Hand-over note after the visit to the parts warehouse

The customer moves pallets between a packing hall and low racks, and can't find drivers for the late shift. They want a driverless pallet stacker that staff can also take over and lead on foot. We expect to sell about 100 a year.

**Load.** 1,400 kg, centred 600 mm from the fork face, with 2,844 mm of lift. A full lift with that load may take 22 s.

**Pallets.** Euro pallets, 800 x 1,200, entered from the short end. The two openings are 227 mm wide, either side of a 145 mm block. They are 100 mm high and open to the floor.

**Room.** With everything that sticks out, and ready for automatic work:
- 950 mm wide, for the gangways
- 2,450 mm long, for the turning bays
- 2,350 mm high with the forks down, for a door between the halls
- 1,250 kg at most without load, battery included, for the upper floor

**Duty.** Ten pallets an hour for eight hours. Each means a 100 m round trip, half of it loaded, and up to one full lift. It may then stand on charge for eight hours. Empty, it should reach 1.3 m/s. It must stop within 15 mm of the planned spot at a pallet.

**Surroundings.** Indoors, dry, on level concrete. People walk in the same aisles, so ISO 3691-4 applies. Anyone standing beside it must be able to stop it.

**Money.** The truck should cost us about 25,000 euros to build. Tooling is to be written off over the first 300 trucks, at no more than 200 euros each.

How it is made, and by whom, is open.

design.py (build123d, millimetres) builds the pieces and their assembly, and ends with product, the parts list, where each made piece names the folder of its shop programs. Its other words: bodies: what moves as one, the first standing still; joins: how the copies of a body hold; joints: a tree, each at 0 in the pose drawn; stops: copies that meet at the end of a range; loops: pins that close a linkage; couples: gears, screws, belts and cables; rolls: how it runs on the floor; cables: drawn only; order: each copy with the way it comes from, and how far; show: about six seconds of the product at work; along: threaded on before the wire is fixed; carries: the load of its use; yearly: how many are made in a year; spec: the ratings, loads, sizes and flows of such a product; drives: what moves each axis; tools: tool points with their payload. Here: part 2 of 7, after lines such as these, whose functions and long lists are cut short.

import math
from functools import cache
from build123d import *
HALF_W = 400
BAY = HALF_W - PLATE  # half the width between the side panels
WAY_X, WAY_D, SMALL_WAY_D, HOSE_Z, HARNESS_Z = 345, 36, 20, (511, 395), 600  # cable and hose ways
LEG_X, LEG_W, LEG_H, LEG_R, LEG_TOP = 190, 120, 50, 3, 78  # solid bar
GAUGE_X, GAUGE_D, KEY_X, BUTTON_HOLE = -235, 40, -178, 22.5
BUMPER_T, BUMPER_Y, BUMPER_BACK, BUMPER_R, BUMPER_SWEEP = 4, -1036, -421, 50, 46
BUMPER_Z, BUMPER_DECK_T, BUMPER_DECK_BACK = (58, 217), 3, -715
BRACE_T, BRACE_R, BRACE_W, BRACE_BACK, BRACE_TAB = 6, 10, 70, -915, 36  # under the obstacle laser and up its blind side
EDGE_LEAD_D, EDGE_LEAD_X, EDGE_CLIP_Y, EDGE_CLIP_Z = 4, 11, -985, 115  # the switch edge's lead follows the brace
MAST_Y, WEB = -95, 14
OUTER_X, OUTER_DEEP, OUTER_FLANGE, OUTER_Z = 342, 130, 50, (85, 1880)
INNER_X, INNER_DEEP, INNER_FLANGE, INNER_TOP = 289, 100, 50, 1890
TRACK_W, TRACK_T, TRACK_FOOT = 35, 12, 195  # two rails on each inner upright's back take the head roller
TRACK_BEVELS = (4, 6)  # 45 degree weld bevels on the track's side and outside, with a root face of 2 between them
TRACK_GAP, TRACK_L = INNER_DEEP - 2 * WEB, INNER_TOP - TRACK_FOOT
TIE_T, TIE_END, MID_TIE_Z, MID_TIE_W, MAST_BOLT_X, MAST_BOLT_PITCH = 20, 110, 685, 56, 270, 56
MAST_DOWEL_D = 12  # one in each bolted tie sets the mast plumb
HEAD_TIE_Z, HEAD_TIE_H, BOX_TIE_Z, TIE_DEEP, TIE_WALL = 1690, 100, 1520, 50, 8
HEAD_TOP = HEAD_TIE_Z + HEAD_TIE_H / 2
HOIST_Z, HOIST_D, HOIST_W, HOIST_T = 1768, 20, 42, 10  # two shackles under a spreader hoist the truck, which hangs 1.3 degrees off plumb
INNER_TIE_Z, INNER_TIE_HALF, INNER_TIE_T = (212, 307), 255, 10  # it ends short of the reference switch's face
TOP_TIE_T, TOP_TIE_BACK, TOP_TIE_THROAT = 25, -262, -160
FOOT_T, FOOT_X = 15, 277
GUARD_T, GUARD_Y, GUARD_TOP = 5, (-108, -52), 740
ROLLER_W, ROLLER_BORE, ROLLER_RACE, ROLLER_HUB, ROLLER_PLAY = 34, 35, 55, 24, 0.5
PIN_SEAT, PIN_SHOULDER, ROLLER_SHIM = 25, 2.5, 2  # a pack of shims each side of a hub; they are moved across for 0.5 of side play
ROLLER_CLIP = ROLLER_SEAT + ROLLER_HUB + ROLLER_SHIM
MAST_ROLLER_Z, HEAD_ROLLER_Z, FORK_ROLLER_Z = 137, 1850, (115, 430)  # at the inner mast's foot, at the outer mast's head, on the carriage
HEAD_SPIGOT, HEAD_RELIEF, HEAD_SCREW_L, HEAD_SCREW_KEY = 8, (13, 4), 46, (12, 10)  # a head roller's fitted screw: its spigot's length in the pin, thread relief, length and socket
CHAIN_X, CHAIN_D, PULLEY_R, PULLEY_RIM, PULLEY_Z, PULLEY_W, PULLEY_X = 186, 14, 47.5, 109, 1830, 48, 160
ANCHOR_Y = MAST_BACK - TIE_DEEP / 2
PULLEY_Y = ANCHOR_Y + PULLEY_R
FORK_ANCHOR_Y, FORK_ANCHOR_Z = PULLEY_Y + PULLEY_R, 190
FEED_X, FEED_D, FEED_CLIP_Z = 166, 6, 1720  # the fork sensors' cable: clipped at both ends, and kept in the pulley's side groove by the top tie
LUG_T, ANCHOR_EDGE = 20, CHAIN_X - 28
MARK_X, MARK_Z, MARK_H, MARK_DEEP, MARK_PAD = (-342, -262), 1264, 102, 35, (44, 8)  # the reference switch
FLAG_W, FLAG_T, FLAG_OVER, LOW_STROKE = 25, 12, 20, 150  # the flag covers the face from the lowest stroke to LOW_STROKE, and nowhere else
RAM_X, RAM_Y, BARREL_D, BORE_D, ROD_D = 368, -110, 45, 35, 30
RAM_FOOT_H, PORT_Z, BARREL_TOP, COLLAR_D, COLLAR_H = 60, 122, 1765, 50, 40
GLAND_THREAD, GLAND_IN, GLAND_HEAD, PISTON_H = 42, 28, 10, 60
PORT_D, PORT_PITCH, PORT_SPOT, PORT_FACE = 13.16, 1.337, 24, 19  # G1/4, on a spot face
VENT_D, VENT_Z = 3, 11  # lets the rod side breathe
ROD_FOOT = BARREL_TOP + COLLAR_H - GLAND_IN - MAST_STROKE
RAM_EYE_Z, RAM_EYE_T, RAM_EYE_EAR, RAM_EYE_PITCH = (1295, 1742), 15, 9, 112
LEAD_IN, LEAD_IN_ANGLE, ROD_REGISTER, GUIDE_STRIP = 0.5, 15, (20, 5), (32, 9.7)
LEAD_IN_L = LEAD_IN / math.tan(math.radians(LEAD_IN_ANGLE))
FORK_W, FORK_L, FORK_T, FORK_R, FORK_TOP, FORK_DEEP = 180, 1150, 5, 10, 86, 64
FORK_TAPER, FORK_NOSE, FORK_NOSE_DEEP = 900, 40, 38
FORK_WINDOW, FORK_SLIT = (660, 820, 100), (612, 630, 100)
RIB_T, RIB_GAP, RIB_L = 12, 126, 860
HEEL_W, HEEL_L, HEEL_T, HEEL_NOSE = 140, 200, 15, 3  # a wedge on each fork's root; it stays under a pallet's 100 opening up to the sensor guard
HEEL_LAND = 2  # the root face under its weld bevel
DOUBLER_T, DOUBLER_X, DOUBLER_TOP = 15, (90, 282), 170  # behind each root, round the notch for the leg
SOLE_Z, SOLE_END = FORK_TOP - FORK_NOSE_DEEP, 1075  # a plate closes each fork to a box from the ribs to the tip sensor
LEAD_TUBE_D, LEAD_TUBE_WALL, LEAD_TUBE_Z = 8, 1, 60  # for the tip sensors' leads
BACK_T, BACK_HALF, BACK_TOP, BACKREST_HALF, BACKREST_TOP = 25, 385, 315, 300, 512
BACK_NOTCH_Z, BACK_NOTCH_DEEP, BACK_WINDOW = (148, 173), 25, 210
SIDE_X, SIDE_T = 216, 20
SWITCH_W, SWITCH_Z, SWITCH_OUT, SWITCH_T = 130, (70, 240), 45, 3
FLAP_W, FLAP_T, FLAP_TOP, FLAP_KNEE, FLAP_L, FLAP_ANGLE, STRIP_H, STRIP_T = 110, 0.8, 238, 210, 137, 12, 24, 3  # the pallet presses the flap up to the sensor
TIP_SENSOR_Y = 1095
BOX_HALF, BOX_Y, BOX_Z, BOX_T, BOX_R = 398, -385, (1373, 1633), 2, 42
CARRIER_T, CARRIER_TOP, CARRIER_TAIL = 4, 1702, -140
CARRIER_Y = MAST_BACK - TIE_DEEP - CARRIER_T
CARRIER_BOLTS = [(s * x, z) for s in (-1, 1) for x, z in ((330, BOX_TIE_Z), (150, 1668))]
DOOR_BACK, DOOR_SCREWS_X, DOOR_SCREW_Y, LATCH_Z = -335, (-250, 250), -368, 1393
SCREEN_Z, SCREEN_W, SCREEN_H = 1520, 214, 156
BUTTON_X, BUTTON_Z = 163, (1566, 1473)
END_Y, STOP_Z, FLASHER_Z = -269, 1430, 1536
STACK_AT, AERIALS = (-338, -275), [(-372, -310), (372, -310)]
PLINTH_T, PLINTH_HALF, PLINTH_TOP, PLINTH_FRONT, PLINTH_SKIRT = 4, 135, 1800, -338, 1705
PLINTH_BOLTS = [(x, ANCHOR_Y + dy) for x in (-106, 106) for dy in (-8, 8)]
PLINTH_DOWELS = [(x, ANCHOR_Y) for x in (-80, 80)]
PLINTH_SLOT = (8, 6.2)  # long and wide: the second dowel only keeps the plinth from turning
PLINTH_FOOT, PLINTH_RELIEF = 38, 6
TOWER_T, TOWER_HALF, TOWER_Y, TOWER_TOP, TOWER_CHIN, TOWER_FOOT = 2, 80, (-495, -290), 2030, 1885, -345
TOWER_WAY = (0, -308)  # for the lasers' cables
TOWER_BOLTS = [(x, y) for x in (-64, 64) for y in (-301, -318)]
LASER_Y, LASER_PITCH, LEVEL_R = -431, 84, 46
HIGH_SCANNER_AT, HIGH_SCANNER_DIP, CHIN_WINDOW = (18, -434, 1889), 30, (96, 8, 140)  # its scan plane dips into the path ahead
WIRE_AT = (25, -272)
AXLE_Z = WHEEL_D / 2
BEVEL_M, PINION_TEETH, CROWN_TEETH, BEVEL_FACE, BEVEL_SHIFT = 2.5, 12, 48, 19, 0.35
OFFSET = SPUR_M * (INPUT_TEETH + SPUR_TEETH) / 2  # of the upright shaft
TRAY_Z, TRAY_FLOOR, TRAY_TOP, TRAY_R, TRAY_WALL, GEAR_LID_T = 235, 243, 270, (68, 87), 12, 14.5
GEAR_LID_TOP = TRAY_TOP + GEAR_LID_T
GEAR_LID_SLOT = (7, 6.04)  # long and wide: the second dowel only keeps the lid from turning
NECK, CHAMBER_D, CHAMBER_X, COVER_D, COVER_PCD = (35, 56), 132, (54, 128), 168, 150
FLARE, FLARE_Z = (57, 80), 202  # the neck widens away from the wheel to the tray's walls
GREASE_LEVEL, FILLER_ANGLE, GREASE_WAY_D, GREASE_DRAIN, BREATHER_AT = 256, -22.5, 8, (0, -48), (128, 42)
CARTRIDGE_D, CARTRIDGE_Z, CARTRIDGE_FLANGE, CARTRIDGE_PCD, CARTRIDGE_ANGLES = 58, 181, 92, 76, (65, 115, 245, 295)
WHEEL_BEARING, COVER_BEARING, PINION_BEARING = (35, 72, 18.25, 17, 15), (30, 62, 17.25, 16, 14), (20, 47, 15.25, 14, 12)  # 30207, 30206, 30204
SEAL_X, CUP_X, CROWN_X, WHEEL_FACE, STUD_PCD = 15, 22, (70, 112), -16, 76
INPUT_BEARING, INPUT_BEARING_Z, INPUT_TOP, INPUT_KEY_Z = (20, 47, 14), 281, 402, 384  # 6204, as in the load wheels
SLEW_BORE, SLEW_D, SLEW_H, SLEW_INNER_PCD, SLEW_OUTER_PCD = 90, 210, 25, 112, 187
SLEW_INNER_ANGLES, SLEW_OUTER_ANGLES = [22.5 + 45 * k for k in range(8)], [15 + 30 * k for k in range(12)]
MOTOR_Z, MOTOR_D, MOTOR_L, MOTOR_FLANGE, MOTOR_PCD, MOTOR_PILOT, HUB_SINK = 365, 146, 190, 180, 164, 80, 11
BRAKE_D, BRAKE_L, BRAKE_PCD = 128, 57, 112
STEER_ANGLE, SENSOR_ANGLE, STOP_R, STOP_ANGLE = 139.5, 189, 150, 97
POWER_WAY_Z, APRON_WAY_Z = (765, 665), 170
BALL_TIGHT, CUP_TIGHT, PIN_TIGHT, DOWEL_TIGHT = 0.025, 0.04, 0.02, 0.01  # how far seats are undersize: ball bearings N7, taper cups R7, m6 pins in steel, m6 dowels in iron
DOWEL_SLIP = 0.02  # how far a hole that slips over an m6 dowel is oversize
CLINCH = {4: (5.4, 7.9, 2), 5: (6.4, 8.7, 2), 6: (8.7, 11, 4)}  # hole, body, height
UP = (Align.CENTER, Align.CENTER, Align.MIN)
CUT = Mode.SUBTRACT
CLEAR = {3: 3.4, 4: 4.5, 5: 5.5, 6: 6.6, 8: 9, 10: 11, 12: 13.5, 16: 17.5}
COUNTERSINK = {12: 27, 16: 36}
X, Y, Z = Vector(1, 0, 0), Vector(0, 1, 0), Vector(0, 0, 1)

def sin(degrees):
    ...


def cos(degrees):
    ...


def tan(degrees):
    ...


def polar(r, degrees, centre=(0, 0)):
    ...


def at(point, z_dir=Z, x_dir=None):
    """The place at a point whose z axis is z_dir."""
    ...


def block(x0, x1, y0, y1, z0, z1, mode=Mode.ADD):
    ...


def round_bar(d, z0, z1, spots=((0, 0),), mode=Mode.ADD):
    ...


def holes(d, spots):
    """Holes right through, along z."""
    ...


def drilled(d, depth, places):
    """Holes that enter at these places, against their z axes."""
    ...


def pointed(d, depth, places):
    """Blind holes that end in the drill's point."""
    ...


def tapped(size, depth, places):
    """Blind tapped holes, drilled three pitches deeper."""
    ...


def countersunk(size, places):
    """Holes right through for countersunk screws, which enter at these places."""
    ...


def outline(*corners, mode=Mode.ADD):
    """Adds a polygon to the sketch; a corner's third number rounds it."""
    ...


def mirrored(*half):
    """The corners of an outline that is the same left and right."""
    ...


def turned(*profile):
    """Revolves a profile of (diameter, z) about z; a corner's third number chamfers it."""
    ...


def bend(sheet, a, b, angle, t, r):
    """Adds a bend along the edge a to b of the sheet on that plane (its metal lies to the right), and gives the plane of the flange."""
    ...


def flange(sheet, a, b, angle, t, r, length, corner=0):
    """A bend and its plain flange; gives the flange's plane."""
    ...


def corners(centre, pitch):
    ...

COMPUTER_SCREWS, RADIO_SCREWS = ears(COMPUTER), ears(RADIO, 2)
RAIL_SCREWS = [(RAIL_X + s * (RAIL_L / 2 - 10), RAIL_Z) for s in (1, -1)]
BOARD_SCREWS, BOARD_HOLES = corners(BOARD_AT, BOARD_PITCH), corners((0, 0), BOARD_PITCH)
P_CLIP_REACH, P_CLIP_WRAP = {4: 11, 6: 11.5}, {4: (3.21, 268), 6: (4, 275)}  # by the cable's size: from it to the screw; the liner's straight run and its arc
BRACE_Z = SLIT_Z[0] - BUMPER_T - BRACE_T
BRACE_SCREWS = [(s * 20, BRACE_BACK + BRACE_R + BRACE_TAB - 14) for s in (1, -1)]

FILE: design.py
@cache
def make_bumper_brace():
    """Ties the middle of the rail to the deck."""
    t, half, heel = BRACE_T, BRACE_W / 2, BRACE_BACK - BRACE_T - BRACE_R
    rise, clip_x = BUMPER_Z[1] - BRACE_Z - 2 * (t + BRACE_R), EDGE_LEAD_X - P_CLIP_REACH[EDGE_LEAD_D]
    with BuildPart() as brace:
        with BuildSketch(Plane.XY.offset(BRACE_Z)):
            outline(*mirrored((half, BUMPER_Y + BUMPER_T + 2, 5), (half, heel)))
        extrude(amount=t)
        post = flange(Plane.XY.offset(BRACE_Z), (-half, heel), (half, heel), 90, t, BRACE_R, rise)
        flange(post, (0, rise), (BRACE_W, rise), -90, t, BRACE_R, BRACE_TAB, 5)
        drilled(SMALL_WAY_D, t, [at((0, BRACE_BACK, APRON_WAY_Z), Y)])
        drilled(5, t, [at((clip_x, BRACE_BACK, EDGE_CLIP_Z), Y)])
        holes(5, [*BRACE_SCREWS, (clip_x, EDGE_CLIP_Y)])
    return brace.part


# Mast, drawn lowered

def channel(deep, wide, length):
    """Its back lies on the x axis and it opens toward +y."""
    with BuildSketch() as section:
        outline(*mirrored((deep / 2, 0), (deep / 2, wide), (deep / 2 - WEB, wide), (deep / 2 - WEB, WEB)))
    extrude(section.sketch, length)


def box_section(w, h, length):
    with BuildSketch() as section:
        RectangleRounded(w, h, TIE_WALL + 2)
        RectangleRounded(w - 2 * TIE_WALL, h - 2 * TIE_WALL, 2, mode=CUT)
    extrude(section.sketch, length / 2, both=True)


@cache
def make_outer_upright():
    with BuildPart() as upright:
        channel(OUTER_DEEP, OUTER_FLANGE, OUTER_Z[1] - OUTER_Z[0])
        with Locations(at((0, 0, HEAD_ROLLER_Z - OUTER_Z[0]), -Y)):
            CounterSinkHole(PIN_SEAT / 2, COUNTERSINK[16] / 2, WEB, 90)
        tapped(6, 9, [at((s * RAM_EYE_PITCH / 2, 0, z + RAM_EYE_T / 2 - OUTER_Z[0]), -Y) for z in RAM_EYE_Z for s in (1, -1)])
    return upright.part


@cache
def make_inner_upright():
    with BuildPart() as upright:
        channel(INNER_DEEP, INNER_FLANGE, INNER_TOP - OUTER_Z[0])
        drilled(PIN_SEAT, WEB, [at((0, 0, MAST_ROLLER_Z - OUTER_Z[0]), -Y)])
    return upright.part


@cache
def make_inner_rail():
    """Along x, with its root at y = 0 and its track on z = 0. A double-bevel butt weld fuses its whole thickness to the upright:
    the track's side is welded first, the root is ground out and filled from outside, and the track is dressed flush."""
    inside, outside = TRACK_BEVELS
    with BuildPart() as rail:
        with BuildSketch(Plane.YZ):
            outline((0, inside), (inside, 0), (TRACK_W, 0), (TRACK_W, TRACK_T), (outside, TRACK_T), (0, TRACK_T - outside))
        extrude(amount=TRACK_L / 2, both=True)
    return rail.part


def bolted_tie(width):
    """A cross tie whose broad ends take the mast bolts from the forks' side, which is z = 0."""
    end = MAST_BOLT_X - 22
    waist = [(end - 30, width / 2, 20), (end, TIE_END / 2, 10)] if width < TIE_END else []
    quarter = [*waist, (OUTER_X - 4, TIE_END / 2, 5)]
    with BuildSketch() as flat:
        outline(*mirrored(*quarter, *[(x, -y, r) for x, y, r in quarter[::-1]]))
    extrude(flat.sketch, TIE_T)
    countersunk(12, [at((*spot, 0), -Z) for spot in corners((0, 0), (2 * MAST_BOLT_X, MAST_BOLT_PITCH))])
    holes(MAST_DOWEL_D + 0.2, [(0, 0)])


@cache
def make_bottom_tie():
    with BuildPart() as tie:
        bolted_tie(TIE_END)
    return tie.part


@cache
def make_middle_tie():
    with BuildPart() as tie:
        bolted_tie(MID_TIE_W)
    return tie.part


@cache
def make_head_tie():
    """Its x is the truck's y, its y is up, its z runs across."""
    with BuildPart() as tie:
        box_section(TIE_DEEP, HEAD_TIE_H, 2 * OUTER_X)
        drilled(CLEAR[16], HEAD_TIE_H, [at((0, HEAD_TIE_H / 2, s * CHAIN_X), Y) for s in (1, -1)])
        drilled(8, TIE_WALL, [at((y - ANCHOR_Y, HEAD_TIE_H / 2, x), Y) for x, y in PLINTH_BOLTS])
        drilled(6 - PIN_TIGHT, TIE_WALL, [at((y - ANCHOR_Y, HEAD_TIE_H / 2, x), Y) for x, y in PLINTH_DOWELS])
        drilled(5, TIE_WALL, [at((-TIE_DEEP / 2, FEED_CLIP_Z - HEAD_TIE_Z, FEED_X + P_CLIP_REACH[FEED_D]), -X)])
        drilled(8, TIE_WALL, [at((-TIE_DEEP / 2, z - HEAD_TIE_Z, x), -X) for x, z in CARRIER_BOLTS if z != BOX_TIE_Z])
    return tie.part


@cache
def make_hoisting_lug():
    """Caps an end of the head tie, and leaves a land for the fillet weld."""
    r, low = HOIST_W / 2, HEAD_TOP - HEAD_TIE_H + (TIE_DEEP - HOIST_W) / 2
    with BuildPart() as lug:
        with BuildSketch():
            outline((ANCHOR_Y - r, low, 6), (ANCHOR_Y + r, low, 6), (ANCHOR_Y + r, HOIST_Z + r, r - 1), (ANCHOR_Y - r, HOIST_Z + r, r - 1))
        extrude(amount=HOIST_T)
        holes(HOIST_D, [(ANCHOR_Y, HOIST_Z)])
    return lug.part


@cache
def make_box_tie():
    with BuildPart() as tie:
        box_section(TIE_DEEP, TIE_DEEP, 2 * OUTER_X)
        drilled(8, TIE_WALL, [at((-TIE_DEEP / 2, 0, x), -X) for x, z in CARRIER_BOLTS if z == BOX_TIE_Z])
    return tie.part


@cache
def make_mast_foot():
    """About the middle of the upright's back. Its tongue stops the inner upright, and lets the root doubler by."""
    inner, step, outer = (x - OUTER_X for x in (FOOT_X, INNER_X, BAY - 1))
    side = [(inner, INNER_DEEP / 2 - 2, 4), (step, INNER_DEEP / 2 - 2, 4), (step, OUTER_DEEP / 2, 2), (outer, OUTER_DEEP / 2, 5)]
    with BuildPart() as foot:
        with BuildSketch():
            outline(*side, *[(x, -y, r) for x, y, r in side[::-1]])
        extrude(amount=FOOT_T)
        holes(CLEAR[12], [(RAM_X - OUTER_X, RAM_Y - MAST_Y)])
    return foot.part


@cache
def make_cylinder_eye():
    """A saddle about the cylinder's axis; the upright's web closes its open side."""
    web, clear, rim = OUTER_X - RAM_X, BARREL_D / 2 + 0.3, HALF_W - RAM_X
    ear, (back, front) = web + RAM_EYE_EAR, [MAST_Y - RAM_Y + s * (OUTER_DEEP / 2 - 1) for s in (-1, 1)]
    with BuildPart() as eye:
        with BuildSketch():
            outline((web, back), (ear, back, 2), (ear, -rim, 2), (rim, -rim, rim), (rim, rim, rim), (ear, rim, 2), (ear, front, 2), (web, front),
                    (web, clear), (clear, clear, clear), (clear, -clear, clear), (web, -clear))
        extrude(amount=RAM_EYE_T)
        drilled(CLEAR[6], RAM_EYE_EAR, [at((ear, MAST_Y - RAM_Y + s * RAM_EYE_PITCH / 2, RAM_EYE_T / 2), X) for s in (1, -1)])
    return eye.part


MARK_SCREWS = [(MARK_X[0] + MARK_PAD[0] / 2, MARK_Z + s * 36) for s in (1, -1)]


@cache
def make_switch_pad():
    """Welded to the left upright's back, so that no hole weakens the rollers' track; y is the height."""
    with BuildPart() as pad:
        with BuildSketch():
            with Locations((MARK_SCREWS[0][0], MARK_Z)):
                RectangleRounded(MARK_PAD[0], MARK_H, 4)
        extrude(amount=MARK_PAD[1])
        holes(5, MARK_SCREWS)
    return pad.part


@cache
def make_switch_flag():
    """Welded to the left inner upright's back. It holds the reference switch on while the mast is low."""
    with BuildPart() as flag:
        Box(FLAG_W, FLAG_T, LOW_STROKE + FLAG_OVER, align=UP)
    return flag.part


@cache
def make_cylinder_guard():
    """Its x is the truck's x, and its y the height about the middle."""
    half, edge = (GUARD_TOP - OUTER_Z[0]) / 2, HALF_W - 2 * GUARD_T
    with BuildPart() as guard:
        block(OUTER_X, edge, -half, half, 0, GUARD_T)
        flange(Plane.XY, (edge, half), (edge, -half), 90, GUARD_T, GUARD_T, GUARD_Y[1] - GUARD_Y[0] - 2 * GUARD_T)
    return guard.part


@cache
def make_inner_tie():
    with BuildPart() as tie:
        with BuildSketch():
            outline(*mirrored(*[(INNER_TIE_HALF, z, 5) for z in INNER_TIE_Z]))
        extrude(amount=INNER_TIE_T)
    return tie.part


WIRE_SCREWS = [(WIRE_AT[0] + s * 14, TOP_TIE_BACK + 22) for s in (1, -1)]


@cache
def make_top_tie():
    front, lug = MAST_Y + INNER_DEEP / 2 + 8, PULLEY_X - LUG_T - 12
    with BuildPart() as tie:
        with BuildSketch():
            outline(*mirrored((OUTER_X, TOP_TIE_BACK, 95), (OUTER_X, RAM_Y - 28, 10), (RAM_X + 26, RAM_Y - 28, 22), (RAM_X + 26, RAM_Y + 28, 22), (OUTER_X - 12, front, 15),
                              (SIDE_X, front, 10), (SIDE_X, PULLEY_Y + 50, 15), (lug, PULLEY_Y + 50, 15), (lug, TOP_TIE_THROAT, 40)))
        extrude(amount=TOP_TIE_T)
        holes(CLEAR[12], [(s * RAM_X, RAM_Y) for s in (1, -1)])
        tapped(5, 12, [Pos(x, y, TOP_TIE_T) for x, y in WIRE_SCREWS])
    return tie.part


@cache
def make_pulley_lug():
    top = INNER_TOP - PULLEY_Z
    with BuildPart() as lug:
        with BuildSketch():
            outline(*mirrored((42, top), (30, -30, 28)))
        extrude(amount=LUG_T)
        holes(PIN_SEAT, [(0, 0)])
    return lug.part


PULLEY_BEARING = (30, 62, 16)  # 6206
PULLEY_STEP = 3  # between the lug and the first bearing
PULLEY_SPAN = 2 * PULLEY_BEARING[2] + 12


@cache
def make_pulley_pin():
    """From the lug's face. A bolt draws its seat into the lug."""
    bore, end = PULLEY_BEARING[0], PULLEY_STEP + PULLEY_SPAN
    with BuildPart() as pin:
        turned((0, 1 - LUG_T), (PIN_SEAT - 0.03, 1 - LUG_T, 0.5), (PIN_SEAT - 0.03, 0), (38, 0), (38, PULLEY_STEP), (bore, PULLEY_STEP), (bore, end), (28.6, end), (28.6, end + 1.6), (bore, end + 1.6),
               (bore, end + 4.5, 0.5), (0, end + 4.5))
        tapped(10, 24, [at((0, 0, 1 - LUG_T), -Z)])
    return pin.part


@cache
def make_chain_pulley():
    """From the lug's face: a groove for the sensor cable, then the chain's tread."""
    seat, wide = PULLEY_BEARING[1] - BALL_TIGHT, PULLEY_BEARING[2]
    feed, chain, rim = FEED_X - PULLEY_X + 1, CHAIN_X - PULLEY_X, PULLEY_RIM
    feed_d, chain_d, end = 2 * PULLEY_R - FEED_D - 1, 2 * PULLEY_R - CHAIN_D - 1, PULLEY_STEP + PULLEY_SPAN
    with BuildPart() as pulley:
        turned((seat, 1, 0.5), (rim, 1, 0.5), (rim, feed - 4), (feed_d, feed - 4), (feed_d, feed + 4), (rim, feed + 4), (rim, chain - 11), (chain_d, chain - 11), (chain_d, chain + 11),
               (rim, chain + 11), (rim, PULLEY_W + 1, 0.5), (seat, PULLEY_W + 1, 0.5), (seat, end - wide), (seat - 7, end - wide), (seat - 7, PULLEY_STEP + wide), (seat, PULLEY_STEP + wide))
    return pulley.part


def roller_journal():
    """A roller pin's profile from its shoulder to its end."""
    d, end = ROLLER_BORE - 0.02, ROLLER_CLIP
    return (44, 0), (44, PIN_SHOULDER), (d, PIN_SHOULDER), (d, end), (33, end), (33, end + 1.6), (d, end + 1.6), (d, end + 4.6, 0.5), (0, end + 4.6)


@cache
def make_roller_pin():
    """From the face that it is welded to."""
    with BuildPart() as pin:
        turned((0, 1 - WEB), (PIN_SEAT - 0.05, 1 - WEB, 1), (PIN_SEAT - 0.05, 0), *roller_journal())
    return pin.part


@cache
def make_head_roller_pin():
    """From the outer upright's web. It is screwed on, so that the inner mast goes in first and can come out."""
    with BuildPart() as pin:
        turned((0, 0), *roller_journal())
        holes(16, [(0, 0)])
        with Locations(at((0, 0, 0), -Z)):
            CounterSinkHole(PIN_SEAT / 2, PIN_SEAT / 2 + 0.5, HEAD_SPIGOT + 1, 90)
    return pin.part


@cache
def make_head_roller_screw():
    """From the web's outside. Its spigot fits the web's reamed hole and the pin's bore, and takes the roller's load in shear; its thread only clamps, with 70 kN."""
    head, spigot, shoulder = COUNTERSINK[16] - 2, PIN_SEAT - 0.02, -WEB - HEAD_SPIGOT
    (neck, wide), (key, deep) = HEAD_RELIEF, HEAD_SCREW_KEY
    with BuildPart() as screw:
        turned((0, -HEAD_SCREW_L), (16, -HEAD_SCREW_L, 1.5), (16, shoulder - wide), (neck, shoulder - wide), (neck, shoulder), (spigot, shoulder, 0.5),
               (spigot, (spigot - COUNTERSINK[16]) / 2), (head, -1), (head, 0), (0, 0))
        drilled(key + 0.4, deep + 3, [Pos()])
        hexagon(key, -deep, 0, CUT)
    return screw.part


# Lift cylinders: single-acting, 35 bore

BARREL_FOOT, GUIDE_Z = OUTER_Z[0] + RAM_FOOT_H, 8 - PISTON_H


@cache
def make_cylinder_foot():
    port = PORT_Z - OUTER_Z[0]
    with BuildPart() as foot:
        turned((0, 0), (BARREL_D, 0, 1), (BARREL_D, RAM_FOOT_H), (BORE_D - 0.3, RAM_FOOT_H), (BORE_D - 0.3, RAM_FOOT_H + 6, 1), (0, RAM_FOOT_H + 6))
        tapped(12, 18, [at((0, 0, 0), -Z)])
        drilled(8, RAM_FOOT_H + 12.5 - port, [Pos(0, 0, RAM_FOOT_H + 6)])
        drilled(PORT_SPOT, BARREL_D / 2 - PORT_FACE, [at((0, -BARREL_D / 2, port), -Y)])
        drilled(PORT_D, 13, [at((0, -PORT_FACE, port), -Y)])
        pointed(11.8, PORT_FACE, [at((0, -PORT_FACE, port), -Y)])
    return foot.part


@cache
def make_cylinder_barrel():
    length = BARREL_TOP - BARREL_FOOT
    with BuildPart() as barrel:  # honed cylinder tube, with a lead-in for the seal
        turned((BORE_D, 0), (BARREL_D, 0), (BARREL_D, length), (BORE_D + 2 * LEAD_IN, length), (BORE_D, length - LEAD_IN_L))
    return barrel.part


@cache
def make_cylinder_collar():
    """Its cone closes the seal to less than the barrel's mouth."""
    core, throat = GLAND_THREAD - 1.6, BORE_D + 0.6
    with BuildPart() as collar:
        turned((throat, 0), (BARREL_D + 0.2, 0), (BARREL_D + 0.2, -5), (COLLAR_D, -5, 0.5), (COLLAR_D, COLLAR_H, 0.5), (GLAND_THREAD, COLLAR_H), (GLAND_THREAD, COLLAR_H - 20),
               (core, COLLAR_H - 20), (core, (core - throat) / 2 / tan(LEAD_IN_ANGLE)))
        drilled(VENT_D, 6, [at((0, -COLLAR_D / 2, VENT_Z), -Y)])
    return collar.part


@cache
def make_cylinder_gland():
    """From the collar's top. It guides the rod, carries the wiper and stops the piston."""
    with BuildPart() as gland:
        turned((ROD_D + 0.08, -GLAND_IN, 0.5), (GLAND_THREAD - 2.4, -GLAND_IN, 0.5), (GLAND_THREAD - 2.4, -17), (GLAND_THREAD, -15.8), (GLAND_THREAD, -4), (GLAND_THREAD - 2.4, -4), (GLAND_THREAD - 2.4, 0),
               (COLLAR_D, 0), (COLLAR_D, GLAND_HEAD, 1), (38, GLAND_HEAD, 0.3), (38, GLAND_HEAD - 5), (ROD_D + 0.08, GLAND_HEAD - 5))
        pointed(4, 3, [at((s * COLLAR_D / 2, 0, GLAND_HEAD / 2 - 1), X * s) for s in (1, -1)])  # for a pin spanner
    return gland.part


@cache
def make_cylinder_rod():
    """Its ends are ground square; the lower one centres the piston, and the upper one leads the wiper on."""
    length = INNER_TOP - ROD_FOOT
    with BuildPart() as rod:
        turned((0, 0), (ROD_D, 0), (ROD_D, length - LEAD_IN_L), (ROD_D - 2 * LEAD_IN, length), (0, length))
        tapped(12, 26, [Pos(0, 0, length), at((0, 0, 0), -Z)])
        drilled(*ROD_REGISTER, [at((0, 0, 0), -Z)])
        pointed(ROD_REGISTER[0] - 0.25, ROD_REGISTER[1] + 0.5, [at((0, 0, 0), -Z)])
    return rod.part


@cache
def make_piston():
    """From the rod's end down; the grooves take a 25 x 35 x 7 U-cup and a guide strip."""
    d, spigot, high, (root, wide) = BORE_D - 0.3, ROD_REGISTER[0] - 0.02, ROD_REGISTER[1] - 1, GUIDE_STRIP
    with BuildPart() as piston:
        turned((13, high), (spigot, high, 0.5), (spigot, 0), (d, 0, 1), (d, -24), (25, -24), (25, -32), (d, -32), (d, GUIDE_Z + wide + 0.1), (root, GUIDE_Z + wide + 0.1), (root, GUIDE_Z), (d, GUIDE_Z),
               (d, -PISTON_H, 1), (20, -PISTON_H), (20, 14 - PISTON_H), (13, 14 - PISTON_H))
    return piston.part


# Fork carriage, drawn lowered

FORK_FOOT = FORK_TOP - FORK_DEEP
TIP_SCREWS = [(s * 10, TIP_SENSOR_Y) for s in (1, -1)]
SWITCH_SCREWS = [(s * (SWITCH_W / 2 + 18), z) for s in (1, -1) for z in (SWITCH_Z[0] + 20, SWITCH_Z[1] - 20)]
PALLET_SENSOR_Z, SENSOR_WAY_Z = 108, 150  # the sensor is level with a pallet's deck boards
TIP_WAYS = [(s * (LEG_X - RIB_GAP / 2 - RIB_T - LEAD_TUBE_D / 2), LEAD_TUBE_Z) for s in (1, -1)]  # between a fork's rib and its side
PALLET_SENSOR_SCREWS = [(s * 18, PALLET_SENSOR_Z) for s in (1, -1)]
FLAP_SCREWS = [(s * 30, FLAP_TOP - STRIP_H / 2) for s in (1, -1)]
LEG_NOTCH = [(LEG_X - RIB_GAP / 2, FORK_FOOT), *[(LEG_X + s * RIB_GAP / 2, FORK_TOP - FORK_T, 6) for s in (-1, 1)], (LEG_X + RIB_GAP / 2, FORK_FOOT)]
ROOT_T, HEEL_SLOPE = BACK_T + DOUBLER_T, math.degrees(math.atan2(HEEL_T - HEEL_NOSE, HEEL_L))
FORK_FLAT = FORK_W / 2 - FORK_R - FORK_T
FORK_KNEE, FORK_TOE = (FORK_FLAT - 1, FORK_TAPER + 6), (FORK_NOSE - FORK_R - FORK_T, FORK_L - 22)  # the ends of a tapered side's bend


@cache
def make_fork():
    """An inverted channel; z = 0 is the underside of its top."""
    flat, knee, toe = FORK_FLAT, FORK_KNEE, FORK_TOE
    drop, nose = FORK_DEEP - FORK_R - FORK_T, FORK_NOSE_DEEP - FORK_R - FORK_T
    with BuildPart() as fork:
        with BuildSketch():
            outline(*mirrored((flat, 0), (flat, FORK_TAPER), knee, toe, (toe[0] - 3, FORK_L, 14)))
            for y0, y1, w in (FORK_WINDOW, FORK_SLIT):
                outline(*mirrored((w / 2, y0, 6), (w / 2, y1, 6)), mode=CUT)
        extrude(amount=FORK_T)
        flange(Plane.XY, (flat, FORK_TAPER), (flat, 0), -90, FORK_T, FORK_R, drop)
        flange(Plane.XY, (-flat, 0), (-flat, FORK_TAPER), -90, FORK_T, FORK_R, drop)
        long = math.dist(knee, toe)
        right = bend(Plane.XY, toe, knee, -90, FORK_T, FORK_R)
        left = bend(Plane.XY, (-knee[0], knee[1]), (-toe[0], toe[1]), -90, FORK_T, FORK_R)
        for side, (first, last) in ((right, (nose, drop)), (left, (drop, nose))):
            with BuildSketch(side):
                outline((0, 0), (long, 0), (long, last, 5), (0, first, 5))
            extrude(amount=FORK_T)
        with Locations(*[(x, y, FORK_T) for x, y in TIP_SCREWS]):
            CounterSinkHole(CLEAR[4] / 2, 4.5, counter_sink_angle=90)
    return fork.part


@cache
def make_fork_rib():
    top = FORK_TOP - FORK_T
    with BuildPart() as rib:
        with BuildSketch():
            outline((0, FORK_FOOT), (RIB_L / 2, FORK_FOOT, 200), (RIB_L, SOLE_Z), (RIB_L, top), (0, top))
        extrude(amount=RIB_T)
    return rib.part


@cache
def make_fork_heel():
    """Deepens the fork's root and spreads its tension. It is butt-welded through to the carriage plate, with an 8 fillet whose toes are ground, and fillet-welded to the fork."""
    bevel = (HEEL_T - HEEL_LAND) / (tan(45 - HEEL_SLOPE) + tan(HEEL_SLOPE))  # 45 degrees to the slope
    with BuildPart() as heel:
        with BuildSketch(Plane.YZ):
            outline((0, 0), (HEEL_L, 0), (HEEL_L, HEEL_NOSE), (bevel, HEEL_T - bevel * tan(HEEL_SLOPE)), (0, HEEL_LAND))
        extrude(amount=HEEL_W / 2, both=True)
        fillet(heel.edges().filter_by(Axis.Z).group_by(Axis.Y)[-1], 30)
    return heel.part


@cache
def make_root_doubler():
    """Welded all round to the carriage plate's back, it takes the ribs' thrust over the notch to the roller plate."""
    inner, outer = DOUBLER_X
    with BuildPart() as doubler:
        with BuildSketch():
            outline((inner, FORK_FOOT, 6), *LEG_NOTCH, (outer, FORK_FOOT, 6), (outer, DOUBLER_TOP, 25), (inner, DOUBLER_TOP, 25))
        extrude(amount=DOUBLER_T)
        holes(LEAD_TUBE_D + 0.2, TIP_WAYS[:1])
    return doubler.part


@cache
def make_fork_sole():
    """Welded between the fork's straight and tapered sides, it carries the tip across their bend reliefs."""
    inside, taper = FORK_W / 2 - FORK_T, math.degrees(math.atan2(FORK_KNEE[0] - FORK_TOE[0], FORK_TOE[1] - FORK_KNEE[1]))
    x, y = polar(FORK_R, taper, FORK_KNEE)
    with BuildPart() as sole:
        with BuildSketch():
            outline(*mirrored((inside, RIB_L), (inside, y - (inside - x) / tan(taper)), (x - (SOLE_END - y) * tan(taper), SOLE_END)))
        extrude(amount=FORK_T)
    return sole.part


@cache
def make_lead_tube():
    with BuildPart() as tube:
        Cylinder(LEAD_TUBE_D / 2, ROOT_T + RIB_L, align=UP)
        Hole(LEAD_TUBE_D / 2 - LEAD_TUBE_WALL)
    return tube.part


@cache
def make_carriage_plate():
    low, high = BACK_NOTCH_Z
    edge = [(BACK_HALF, low), (BACK_HALF - BACK_NOTCH_DEEP, low, 6), (BACK_HALF - BACK_NOTCH_DEEP, high, 6), (BACK_HALF, high)]
    with BuildPart() as plate:
        with BuildSketch():
            outline(*mirrored(*LEG_NOTCH, (BACK_HALF, FORK_FOOT, 15), *edge, (BACK_HALF, BACK_TOP, 45), (BACKREST_HALF, BACK_TOP, 10), (BACKREST_HALF, BACKREST_TOP, 10)))
            outline(*mirrored((150, BACK_TOP - 35, 15), (175, BACK_TOP, 15), (BACK_WINDOW, BACK_TOP, 10), (BACK_WINDOW, BACKREST_TOP - 38, 10)), mode=CUT)
        extrude(amount=BACK_T)
        tapped(6, 16, [at((*spot, 0), -Z) for spot in SWITCH_SCREWS])
        tapped(4, 11, [at((*spot, 0), -Z) for spot in PALLET_SENSOR_SCREWS])
        holes(WAY_D, [(0, SENSOR_WAY_Z)])
        holes(LEAD_TUBE_D + 0.2, TIP_WAYS)
    return plate.part


@cache
def make_roller_plate():
    low, high = FORK_TOP, FORK_ROLLER_Z[1] + 35
    with BuildPart() as plate:
        with BuildSketch():
            outline((-ROOT_T, low), (-ROOT_T, DOUBLER_TOP), (-BACK_T, DOUBLER_TOP), (-BACK_T, high), (MAST_Y - 36, high, 30), (MAST_Y - 36, low, 30))
        extrude(amount=SIDE_T)
        holes(PIN_SEAT, [(MAST_Y, z) for z in FORK_ROLLER_Z])
    return plate.part


@cache
def make_anchor_plate():
    with BuildPart() as plate:
        with BuildSketch():
            outline((SIDE_X, -BACK_T), (ANCHOR_EDGE - 30, -BACK_T), (ANCHOR_EDGE, FORK_ANCHOR_Y + 30, 20), (ANCHOR_EDGE, FORK_ANCHOR_Y - 30, 8), (SIDE_X, FORK_ANCHOR_Y - 30))
        extrude(amount=LUG_T)
        holes(CLEAR[16], [(CHAIN_X, FORK_ANCHOR_Y)])
        tapped(5, 10, [at((ANCHOR_EDGE, FORK_ANCHOR_Y + P_CLIP_REACH[FEED_D], LUG_T / 2), -X)])
    return plate.part


@cache
def make_sensor_guard():
    """A hat section over the pallet sensor; z = 0 is the fork face, y the height."""
    t, r, (low, high) = SWITCH_T, SWITCH_T, SWITCH_Z
    flat, tall = SWITCH_W / 2 - t - r, high - low
    top = Plane.XY.offset(SWITCH_OUT - t)
    with BuildPart() as guard:
        with BuildSketch(top):
            outline(*mirrored((flat, low), (flat, high)))
            outline(*mirrored((32, PALLET_SENSOR_Z - 12, 3), (32, PALLET_SENSOR_Z + 12, 3)), mode=CUT)
        extrude(amount=t)
        for a, b in (((flat, high), (flat, low)), ((-flat, low), (-flat, high))):
            leg = SWITCH_OUT - 2 * (t + r)
            side = flange(top, a, b, -90, t, r, leg)
            flange(side, (0, leg), (tall, leg), 90, t, r, 26, 6)
        holes(CLEAR[6], SWITCH_SCREWS)
        holes(4, FLAP_SCREWS)
    return guard.part


@cache
def make_pallet_flap():
    """A leaf spring on the guard's face; y is the height."""
    half = FLAP_W / 2
    with BuildPart() as flap:
        block(-half, half, FLAP_KNEE, FLAP_TOP, 0, FLAP_T)
        holes(CLEAR[4], FLAP_SCREWS)
        flange(Plane.XY, (half, FLAP_KNEE), (-half, FLAP_KNEE), FLAP_ANGLE, FLAP_T, 5 * FLAP_T, FLAP_L, 6)
    return flap.part


@cache
def make_flap_strip():
    with BuildPart() as strip:
        with BuildSketch():
            with Locations((0, FLAP_TOP - STRIP_H / 2)):
                RectangleRounded(FLAP_W, STRIP_H, 2)
        extrude(amount=STRIP_T)
        holes(CLEAR[4], FLAP_SCREWS)
    return strip.part


# Control box and laser tower, in the truck's own coordinates

BOX_FOLD = 2  # inside radius of the 2 mm pieces
ROOF_Z = BOX_Z[1] - BOX_T
FLASHER_SCREWS = [(END_Y, FLASHER_Z + s * 34) for s in (1, -1)]
SCREEN_SCREWS = [(s * (SCREEN_W / 2 - 9), SCREEN_Z + k * (SCREEN_H / 2 - 9)) for s in (1, -1) for k in (1, -1)]
BUTTONS = [(s * BUTTON_X, z) for s in (-1, 1) for z in BUTTON_Z]
INLET_AT, OUTLET_AT, GLAND_HOLE = (-290, -255), (-60, -250), 25.4  # cable glands in the floor and the roof

@cache
def make_box_carrier():
    """The box's back wall; its +z side faces the tiller, and y is the height."""
    edge, low = BOX_HALF - 2 * CARRIER_T, BOX_Z[0]
    with BuildPart() as carrier:
        block(-edge, edge, low, CARRIER_TOP, 0, CARRIER_T)
        holes(CLEAR[8], CARRIER_BOLTS)
        holes(4, COMPUTER_SCREWS + RAIL_SCREWS + RADIO_SCREWS)
        holes(3, BOARD_SCREWS)
        for a, b in (((edge, CARRIER_TOP), (edge, low)), ((-edge, low), (-edge, CARRIER_TOP))):
            flange(Plane.XY, a, b, -90, CARRIER_T, CARRIER_T, CARRIER_TAIL - CARRIER_Y - 2 * CARRIER_T, 8)
    return carrier.part


@cache
def make_box_case():
    """Roof and both ends."""
    edge, roof = BOX_HALF - BOX_T - BOX_FOLD, Plane.XY.offset(ROOF_Z)
    with BuildPart() as case:
        with BuildSketch(roof):
            outline(*mirrored((edge, CARRIER_Y), (edge, BOX_Y, BOX_R - 2)))
        extrude(amount=BOX_T)
        holes(CLEAR[5], [(x, DOOR_SCREW_Y) for x in DOOR_SCREWS_X])
        holes(BUTTON_HOLE, [STACK_AT])
        holes(12.4, AERIALS)
        holes(GLAND_HOLE, [OUTLET_AT])
        for a, b in (((edge, CARRIER_Y), (edge, DOOR_BACK)), ((-edge, DOOR_BACK), (-edge, CARRIER_Y))):
            flange(roof, a, b, -90, BOX_T, BOX_FOLD, ROOF_Z - BOX_FOLD - BOX_Z[0])
        for d, spots in ((BUTTON_HOLE, [(END_Y, STOP_Z)]), (10, [(END_Y, FLASHER_Z)]), (CLEAR[4], FLASHER_SCREWS)):
            drilled(d, 2 * BOX_HALF, [at((BOX_HALF, y, z), X) for y, z in spots])
    return case.part


@cache
def make_box_floor():
    """With a tab for the door's latch screw."""
    edge, floor, tab = BOX_HALF - BOX_T, Plane.XY.offset(BOX_Z[0]), BOX_Y + 2 * BOX_T + BOX_FOLD
    with BuildPart() as pan:
        with BuildSketch(floor):
            outline(*mirrored((edge, CARRIER_Y), (edge, BOX_Y + BOX_T + 0.5, BOX_R - BOX_T), (34, BOX_Y + BOX_T + 0.5), (34, tab + 4, 1.4), (31, tab + 4, 1.4), (31, tab)))
        extrude(amount=BOX_T)
        holes(GLAND_HOLE, [INLET_AT])
        with BuildSketch(floor):  # vents
            with Locations((0, END_Y)):
                with GridLocations(16, 0, 20, 1):
                    SlotOverall(60, 5, rotation=90)
        extrude(amount=BOX_T, mode=CUT)
        flange(floor, (31, tab), (-31, tab), 90, BOX_T, BOX_FOLD, 30, 5)
        drilled(CLINCH[6][0], 10, [at((0, BOX_Y, LATCH_Z), -Y)])
    return pan.part


@cache
def make_box_door():
    """Its +z side faces into the box; x is the truck's -x and y the height."""
    flat, low, high = BOX_HALF - BOX_R, BOX_Z[0], ROOF_Z - 0.5
    lip, fold = DOOR_SCREWS_X[1] + 40, ROOF_Z - BOX_T - BOX_FOLD
    with BuildPart() as door:
        with BuildSketch():
            outline(*mirrored((flat, low), (flat, high), (lip + 3, high), (lip + 3, fold - 4, 1.4), (lip, fold - 4, 1.4), (lip, fold)))
            outline(*mirrored(*[(SCREEN_W / 2 - 17, SCREEN_Z + s * (SCREEN_H / 2 - 10), 3) for s in (-1, 1)]), mode=CUT)
        extrude(amount=BOX_T)
        holes(BUTTON_HOLE, BUTTONS)
        holes(CLEAR[4], SCREEN_SCREWS)
        holes(CLEAR[6], [(0, LATCH_Z)])
        for a, b in (((flat, high), (flat, low)), ((-flat, low), (-flat, high))):
            flange(Plane.XY, a, b, 90, BOX_T, BOX_R - BOX_T, DOOR_BACK - BOX_Y - BOX_R - 0.5)
        flange(Plane.XY, (-lip, fold), (lip, fold), 90, BOX_T, BOX_FOLD, 24, 4)
        drilled(CLINCH[5][0], BOX_T, [at((x, ROOF_Z, DOOR_SCREW_Y - BOX_Y), Y) for x in DOOR_SCREWS_X])
    return door.part


ENCODER_SCREWS = [(WIRE_AT[0] + s * 24, WIRE_AT[1] + 22) for s in (1, -1)]
GUSSET_X = PLINTH_HALF - 2 * PLINTH_T - PLINTH_RELIEF


@cache
def make_laser_plinth():
    t = r = PLINTH_T
    shelf, back, front, side = Plane.XY.offset(PLINTH_TOP - t), CARRIER_Y - t, PLINTH_FRONT + t + r, PLINTH_HALF - t - r
    drop, riser, half, relief = PLINTH_TOP - t - r - PLINTH_SKIRT, PLINTH_TOP - HEAD_TOP - 2 * (t + r), GUSSET_X, PLINTH_RELIEF
    with BuildPart() as plinth:
        with BuildSketch(shelf):
            outline(*mirrored((half, back), (side, back - relief), (side, front + relief), (half, front)))
        extrude(amount=t)
        holes(CLEAR[6], TOWER_BOLTS)
        holes(CLEAR[4], ENCODER_SCREWS)
        holes(16, [WIRE_AT])
        holes(27, [TOWER_WAY])
        flange(shelf, (half, front), (-half, front), -90, t, r, drop, 5)
        flange(shelf, (side, back - relief), (side, front + relief), -90, t, r, drop, 5)
        flange(shelf, (-side, front + relief), (-side, back - relief), -90, t, r, drop, 5)
        wall = flange(shelf, (-half, back), (half, back), -90, t, r, riser)
        flange(wall, (0, riser), (2 * half, riser), 90, t, r, PLINTH_FOOT, 5)
        holes(CLEAR[8], PLINTH_BOLTS)
        holes(6 + DOWEL_SLIP, PLINTH_DOWELS[:1])
        with BuildSketch(Plane.XY.offset(HEAD_TOP)):
            with Locations(PLINTH_DOWELS[1]):
                SlotOverall(*PLINTH_SLOT)
        extrude(amount=t, mode=CUT)
    return plinth.part


@cache
def make_plinth_gusset():
    """Ties the plinth's shelf to its riser and its foot."""
    under, nose, heel = PLINTH_TOP - PLINTH_T, PLINTH_FRONT + 18, CARRIER_Y + 2 * PLINTH_T
    with BuildPart() as gusset:
        with BuildSketch():
            outline((nose, under), (heel, under, 4), (heel + PLINTH_FOOT, HEAD_TOP + 8, 4), (heel + PLINTH_FOOT, HEAD_TOP), (heel - 24, HEAD_TOP, 10), (nose, under - 16, 4))
        extrude(amount=PLINTH_T)
    return gusset.part


LASER_SCREWS = [(s * LASER_PITCH / 2, LASER_Y + k * LASER_PITCH / 2) for s in (1, -1) for k in (1, -1)]
CHIN_ANGLE = math.degrees(math.atan2(TOWER_CHIN - PLINTH_TOP, TOWER_FOOT - TOWER_Y[0]))
# The slanted underside of the tower: z points out of it, x is the truck's x
CHIN = Plane((0, TOWER_FOOT, PLINTH_TOP), X, (0, -sin(CHIN_ANGLE), -cos(CHIN_ANGLE)))
HIGH_SCANNER_SCREWS, HIGH_SCANNER_L = corners((0, 0), (80, 28)), 55
LEVEL_SCREWS = [polar(LEVEL_R, 90 + 120 * k) for k in range(3)]  # they tilt the navigation laser's plane level against its four screws


@cache
def make_laser_tower():
    """Top and front of the housing under the navigation laser."""
    t, r, (front, back), half = TOWER_T, BOX_FOLD, TOWER_Y, TOWER_HALF - TOWER_T
    nose = front + t + r
    with BuildPart() as tower:
        block(-half, half, nose, back, TOWER_TOP - t, TOWER_TOP)
        holes(CLINCH[5][0], LASER_SCREWS)
        holes(24, [(0, LASER_Y)])
        flange(Plane.XY.offset(TOWER_TOP - t), (half, nose), (-half, nose), -90, t, r, TOWER_TOP - t - r - TOWER_CHIN - 3)
    return tower.part


@cache
def make_tower_cheek():
    front, back = TOWER_Y
    with BuildPart() as cheek:
        with BuildSketch():
            outline((back, TOWER_TOP), (front, TOWER_TOP, TOWER_T + BOX_FOLD), (front, TOWER_CHIN, 4), (TOWER_FOOT, PLINTH_TOP), (back, PLINTH_TOP))
        extrude(amount=TOWER_T)
    return cheek.part


@cache
def make_tower_base():
    """Foot, back and slanted underside of that housing."""
    t, r, half = TOWER_T, BOX_FOLD, TOWER_HALF - TOWER_T
    foot, toe, heel = Plane.XY.offset(PLINTH_TOP), TOWER_FOOT + (t + r) * tan(CHIN_ANGLE / 2), TOWER_Y[1] - t - r
    with BuildPart() as base:
        block(-half, half, toe, heel, PLINTH_TOP, PLINTH_TOP + t)
        holes(CLINCH[6][0], TOWER_BOLTS)
        holes(20, [TOWER_WAY])
        flange(foot, (-half, heel), (half, heel), 90, t, r, TOWER_TOP - PLINTH_TOP - 2 * (t + r) - 1)
        flange(foot, (half, toe), (-half, toe), CHIN_ANGLE, t, r, (TOWER_FOOT - TOWER_Y[0]) / cos(CHIN_ANGLE) - 5)
        wide, near, far = CHIN_WINDOW
        with BuildSketch(CHIN):
            with Locations((HIGH_SCANNER_AT[0], (near + far) / 2)):
                RectangleRounded(wide, far - near, 6)
        extrude(amount=-t, mode=CUT)
    return base.part


@cache
def make_scanner_seat():
    """Between the tower's cheeks, about the high laser's axis."""
    half, x = TOWER_HALF - TOWER_T, HIGH_SCANNER_AT[0]
    with BuildPart() as seat:
        block(-half - x, half - x, -30, 30, 0, TOWER_T)
        holes(CLINCH[4][0], HIGH_SCANNER_SCREWS)
        holes(24, [(0, 0)])
    return seat.part


@cache
def make_wire_hook():
    """Holds the end of the height encoder's wire behind the top tie."""
    x, y = WIRE_AT
    with BuildPart() as hook:
        with BuildSketch():
            outline((x - 24, TOP_TIE_BACK + 34, 5), (x + 24, TOP_TIE_BACK + 34, 5), (x + 24, TOP_TIE_BACK, 5), (x + 9, y - 9, 6), (x - 9, y - 9, 6), (x - 24, TOP_TIE_BACK, 5))
        extrude(amount=3)
        holes(CLEAR[5], [*WIRE_SCREWS, WIRE_AT])
    return hook.part


# Drive unit: upright motor, a spur and a bevel stage, 20.9 to 1, on a slewing ring. Two ways join the tray to the bevel chamber, and fluid gear grease (NLGI 000)
# fills both up to the plug in the tray's wall, so that the spur teeth dip and the bearings lie under it; the lid's ground face is closed with flange sealant

def flank(m, teeth, backlash, shift=0.0, count=5):
    """Points (radius, half the tooth's angle) up a 20 degree involute tooth, from its root."""
    r, involute = m * teeth / 2, lambda a: math.tan(a) - a
    base, root, tip = r * cos(20), r - m * (1.25 - shift), r + m * (1 + shift)
    half = (m * math.pi / 2 + 2 * shift * m * tan(20) - backlash) / (2 * r) + involute(math.radians(20))
    start = max(base, root)
    radii = [start + (tip - start) * (k / (count - 1)) ** 1.3 for k in range(count)]
    return [(root, math.degrees(half))] * (root < base) + [(p, math.degrees(half - involute(math.acos(base / p)))) for p in radii]


def cut_teeth(m, teeth, z0, z1):
    """Cuts the gaps of a spur gear; a tooth lies on +x."""
    side, pitch, edges = flank(m, teeth, m / 15), 360 / teeth, []
    side[-1] = (side[-1][0] + 0.01, side[-1][1])
    for k in range(teeth):
        rise, fall = [[Vector(polar(r, k * pitch + s * a)) for r, a in side] for s in (-1, 1)]
        for points in (rise, fall):
            edges += [Edge.make_spline(points[-5:])] + [Edge.make_line(*points[:2])] * (len(points) > 5)
        edges += [Edge.make_line(rise[-1], fall[-1]), Edge.make_line(fall[0], polar(side[0][0], (k + 1) * pitch - side[0][1]))]
    gaps = Face(Wire.make_circle(side[-1][0] + 2), [Wire(edges)])
    extrude(Pos(0, 0, z0) * gaps, z1 - z0, dir=Z, mode=CUT)


def bevel_teeth(teeth, mate, shift, phase):
    """Adds the cone and teeth of a bevel gear whose apex is the origin."""
    r, cone = BEVEL_M * teeth / 2, math.degrees(math.atan2(teeth, mate))
    slant, back = r / sin(cone), r / cos(cone)
    side, toe = flank(BEVEL_M, 2 * back / BEVEL_M, 0.25, shift, 4), 1 - BEVEL_FACE / slant
    side = [(side[0][0] - 1, side[0][1]), *side[-4:]]
    on_back = lambda p, a: Vector(r + (p * cos(a) - back) * cos(cone), p * sin(a), slant * cos(cone) - (p * cos(a) - back) * sin(cone))
    heel = [on_back(p, -a) for p, a in side] + [on_back(p, a) for p, a in side[::-1]]
    root = on_back(back - BEVEL_M * (1.25 - shift), 0)
    lean = Vector(sin(cone), 0, cos(cone))
    tooth = Solid.make_loft([Wire.make_polygon([p * (1 - 0.3 / slant) for p in heel]), Wire.make_polygon([p * (toe + 0.3 / slant) for p in heel])], ruled=True)
    deep = Vector(-lean.Z, 0, lean.X) * 4
    turned((0, (root + deep).Z), (2 * (root + deep).X, (root + deep).Z), (2 * root.X, root.Z), (2 * root.X * toe, root.Z * toe), (2 * (root * toe + deep).X, (root * toe + deep).Z), (0, (root * toe + deep).Z))
    with PolarLocations(0, teeth, phase):
        add(tooth)


def keyway(bore, width, depth, z0, z1):
    """In a hub, toward +x."""
    block(0, bore / 2 + depth, -width / 2, width / 2, z0, z1, mode=CUT)


def key_seat(d, width, depth, length, z):
    """In a shaft, toward +x."""
    with BuildSketch(Plane((d / 2 - depth, 0, z), Z, X)) as seat:
        SlotOverall(length, width)
    extrude(seat.sketch, depth + 1, mode=CUT)


def egg(small, big, span, mode=Mode.ADD):
    """Adds two circles, at the origin and along x, and what lies between their tangents to the sketch."""
    a = math.degrees(math.acos((small - big) / span))
    p, q, low_p, low_q = polar(small, a), polar(big, a, (span, 0)), polar(small, -a), polar(big, -a, (span, 0))
    add(Face(Wire([Edge.make_three_point_arc(p, (-small, 0), low_p), Edge.make_line(low_p, low_q), Edge.make_three_point_arc(low_q, (span + big, 0), q), Edge.make_line(q, p)])), mode=mode)


def tray_plan(inset=0.0):
    """Round the two spur gears."""
    egg(TRAY_R[0] - inset, TRAY_R[1] - inset, OFFSET)


def rim_spot(angle):
    big = abs(angle) <= 90
    return polar(TRAY_R[big] - TRAY_WALL / 2, angle, (OFFSET * big, 0))


RIM_SCREWS, RIM_DOWELS = [rim_spot(a) for a in (0, 45, -45, 90, -90, 135, -135, 180)], [rim_spot(a) for a in (22.5, -67.5)]
GEAR_LID_SLOT_ANGLE = math.degrees(math.atan2(RIM_DOWELS[0][1] - RIM_DOWELS[1][1], RIM_DOWELS[0][0] - RIM_DOWELS[1][0]))  # it points at the first dowel
CARTRIDGE_SCREWS = [polar(CARTRIDGE_PCD / 2, a, (OFFSET, 0)) for a in CARTRIDGE_ANGLES]
COVER_SCREWS = [polar(COVER_PCD / 2, 60 * k) for k in range(6)]
HUB_SCREWS, HUB_DOWEL = [polar(SLEW_INNER_PCD / 2, a) for a in SLEW_INNER_ANGLES], (SLEW_INNER_PCD / 2, 0)
MOTOR_SCREWS = [polar(MOTOR_PCD / 2, 45 + 90 * k) for k in range(4)]
BRAKE_SCREWS = [polar(BRAKE_PCD / 2, 120 * k) for k in range(3)]
STUDS = [polar(STUD_PCD / 2, 90 + 72 * k) for k in range(5)]
ON_AXLE, O_RING_X = at((0, 0, AXLE_Z), X), CHAMBER_X[1] - 5
GREASE_WAYS = [(OFFSET, s * CARTRIDGE_PCD / 2) for s in (1, -1)]
FILLER = at((*polar(TRAY_R[1], FILLER_ANGLE, (OFFSET, 0)), GREASE_LEVEL), polar(1, FILLER_ANGLE))


def housing_outside(stock=0.0):
    """The casting's outside; stock lies on its two flanges, drafted from the parting at y = 0."""
    mouth = CHAMBER_X[1]
    with BuildPart() as gear_case:
        turned((0, 9), (82, 10.5), (92, 42), (CHAMBER_D + 16, 48), (CHAMBER_D + 16, mouth - 22), (COVER_D, mouth - 14), (COVER_D, mouth + 10), (0, mouth + 10))
        with BuildSketch(Plane.XZ):
            outline(*mirrored((100, 0), (100, mouth + stock), (0, mouth + 2.2 * stock)))
        extrude(amount=100, both=True, mode=Mode.INTERSECT)
    with BuildPart() as outside:
        with BuildSketch(Plane.XY.offset(TRAY_Z - 1)):
            tray_plan()
        extrude(amount=TRAY_TOP - TRAY_Z + 10)
        with BuildSketch(Plane.YZ):
            outline(*mirrored((0, TRAY_Z), (100, TRAY_Z + 2.5), (100, TRAY_TOP + stock), (0, TRAY_TOP + 2.2 * stock)))
        extrude(amount=200, both=True, mode=Mode.INTERSECT)
        with BuildSketch(Plane.XY.offset(AXLE_Z + 20)):
            with Locations((OFFSET, 0)):
                Ellipse(*NECK)
        extrude(amount=TRAY_FLOOR - AXLE_Z - 20)
        for z, size in ((FLARE_Z, NECK), (TRAY_Z + 3, FLARE)):
            with BuildSketch(Plane.XY.offset(z)):
                with Locations((OFFSET + size[0] - NECK[0], 0)):
                    Ellipse(*size)
        loft()
        add(ON_AXLE * gear_case.part)
    return outside.part


@cache
def make_gear_housing():
    with BuildPart() as housing:
        add(housing_outside())
        with BuildSketch(Plane.XY.offset(TRAY_FLOOR)):
            tray_plan(TRAY_WALL)
        extrude(amount=TRAY_TOP - TRAY_FLOOR, mode=CUT)
        round_bar(CARTRIDGE_D, AXLE_Z, TRAY_FLOOR, [(OFFSET, 0)], CUT)
        mouth = ON_AXLE * Pos(0, 0, CHAMBER_X[1])
        for d, floor in ((CHAMBER_D, CHAMBER_X[0]), (WHEEL_BEARING[1] - CUP_TIGHT, CUP_X), (62, SEAL_X), (50, 0)):
            drilled(d, CHAMBER_X[1] - floor, [mouth])
        with Locations(mouth * Pos(0, 0, -1)):  # lead-in for the O-ring
            Cone(CHAMBER_D / 2, CHAMBER_D / 2 + tan(30), 1, align=UP, mode=CUT)
        tapped(8, 14, [mouth * Pos(*spot) for spot in COVER_SCREWS])
        tapped(6, 14, [Pos(*spot, TRAY_TOP) for spot in RIM_SCREWS] + [Pos(*spot, TRAY_FLOOR) for spot in CARTRIDGE_SCREWS])
        drilled(6 - DOWEL_TIGHT, 12, [Pos(*spot, TRAY_TOP) for spot in RIM_DOWELS])
        round_bar(GREASE_WAY_D, AXLE_Z, TRAY_FLOOR, GREASE_WAYS, CUT)
        drilled(10, TRAY_WALL + 1, [FILLER])
    return housing.part


@cache
def make_gear_lid():
    with BuildPart() as lid:
        with BuildSketch():
            tray_plan()
        extrude(amount=GEAR_LID_T)
        holes(40, [(0, 0)])
        drilled(INPUT_BEARING[1], GEAR_LID_TOP - INPUT_BEARING_Z, [Pos(0, 0, GEAR_LID_T)])
        with Locations(*[(*spot, GEAR_LID_T) for spot in RIM_SCREWS]):
            CounterBoreHole(CLEAR[6] / 2, 5.25, 6.5)
        holes(8, HUB_SCREWS)
        holes(8 - PIN_TIGHT, [HUB_DOWEL])
        holes(6 + DOWEL_SLIP, RIM_DOWELS[:1])
        with BuildSketch():
            with Locations(RIM_DOWELS[1]):
                SlotOverall(*GEAR_LID_SLOT, rotation=GEAR_LID_SLOT_ANGLE)
        extrude(amount=GEAR_LID_T, mode=CUT)
        holes(12 - PIN_TIGHT, [(STOP_R, 0)])
        holes(10, [BREATHER_AT])
    return lid.part
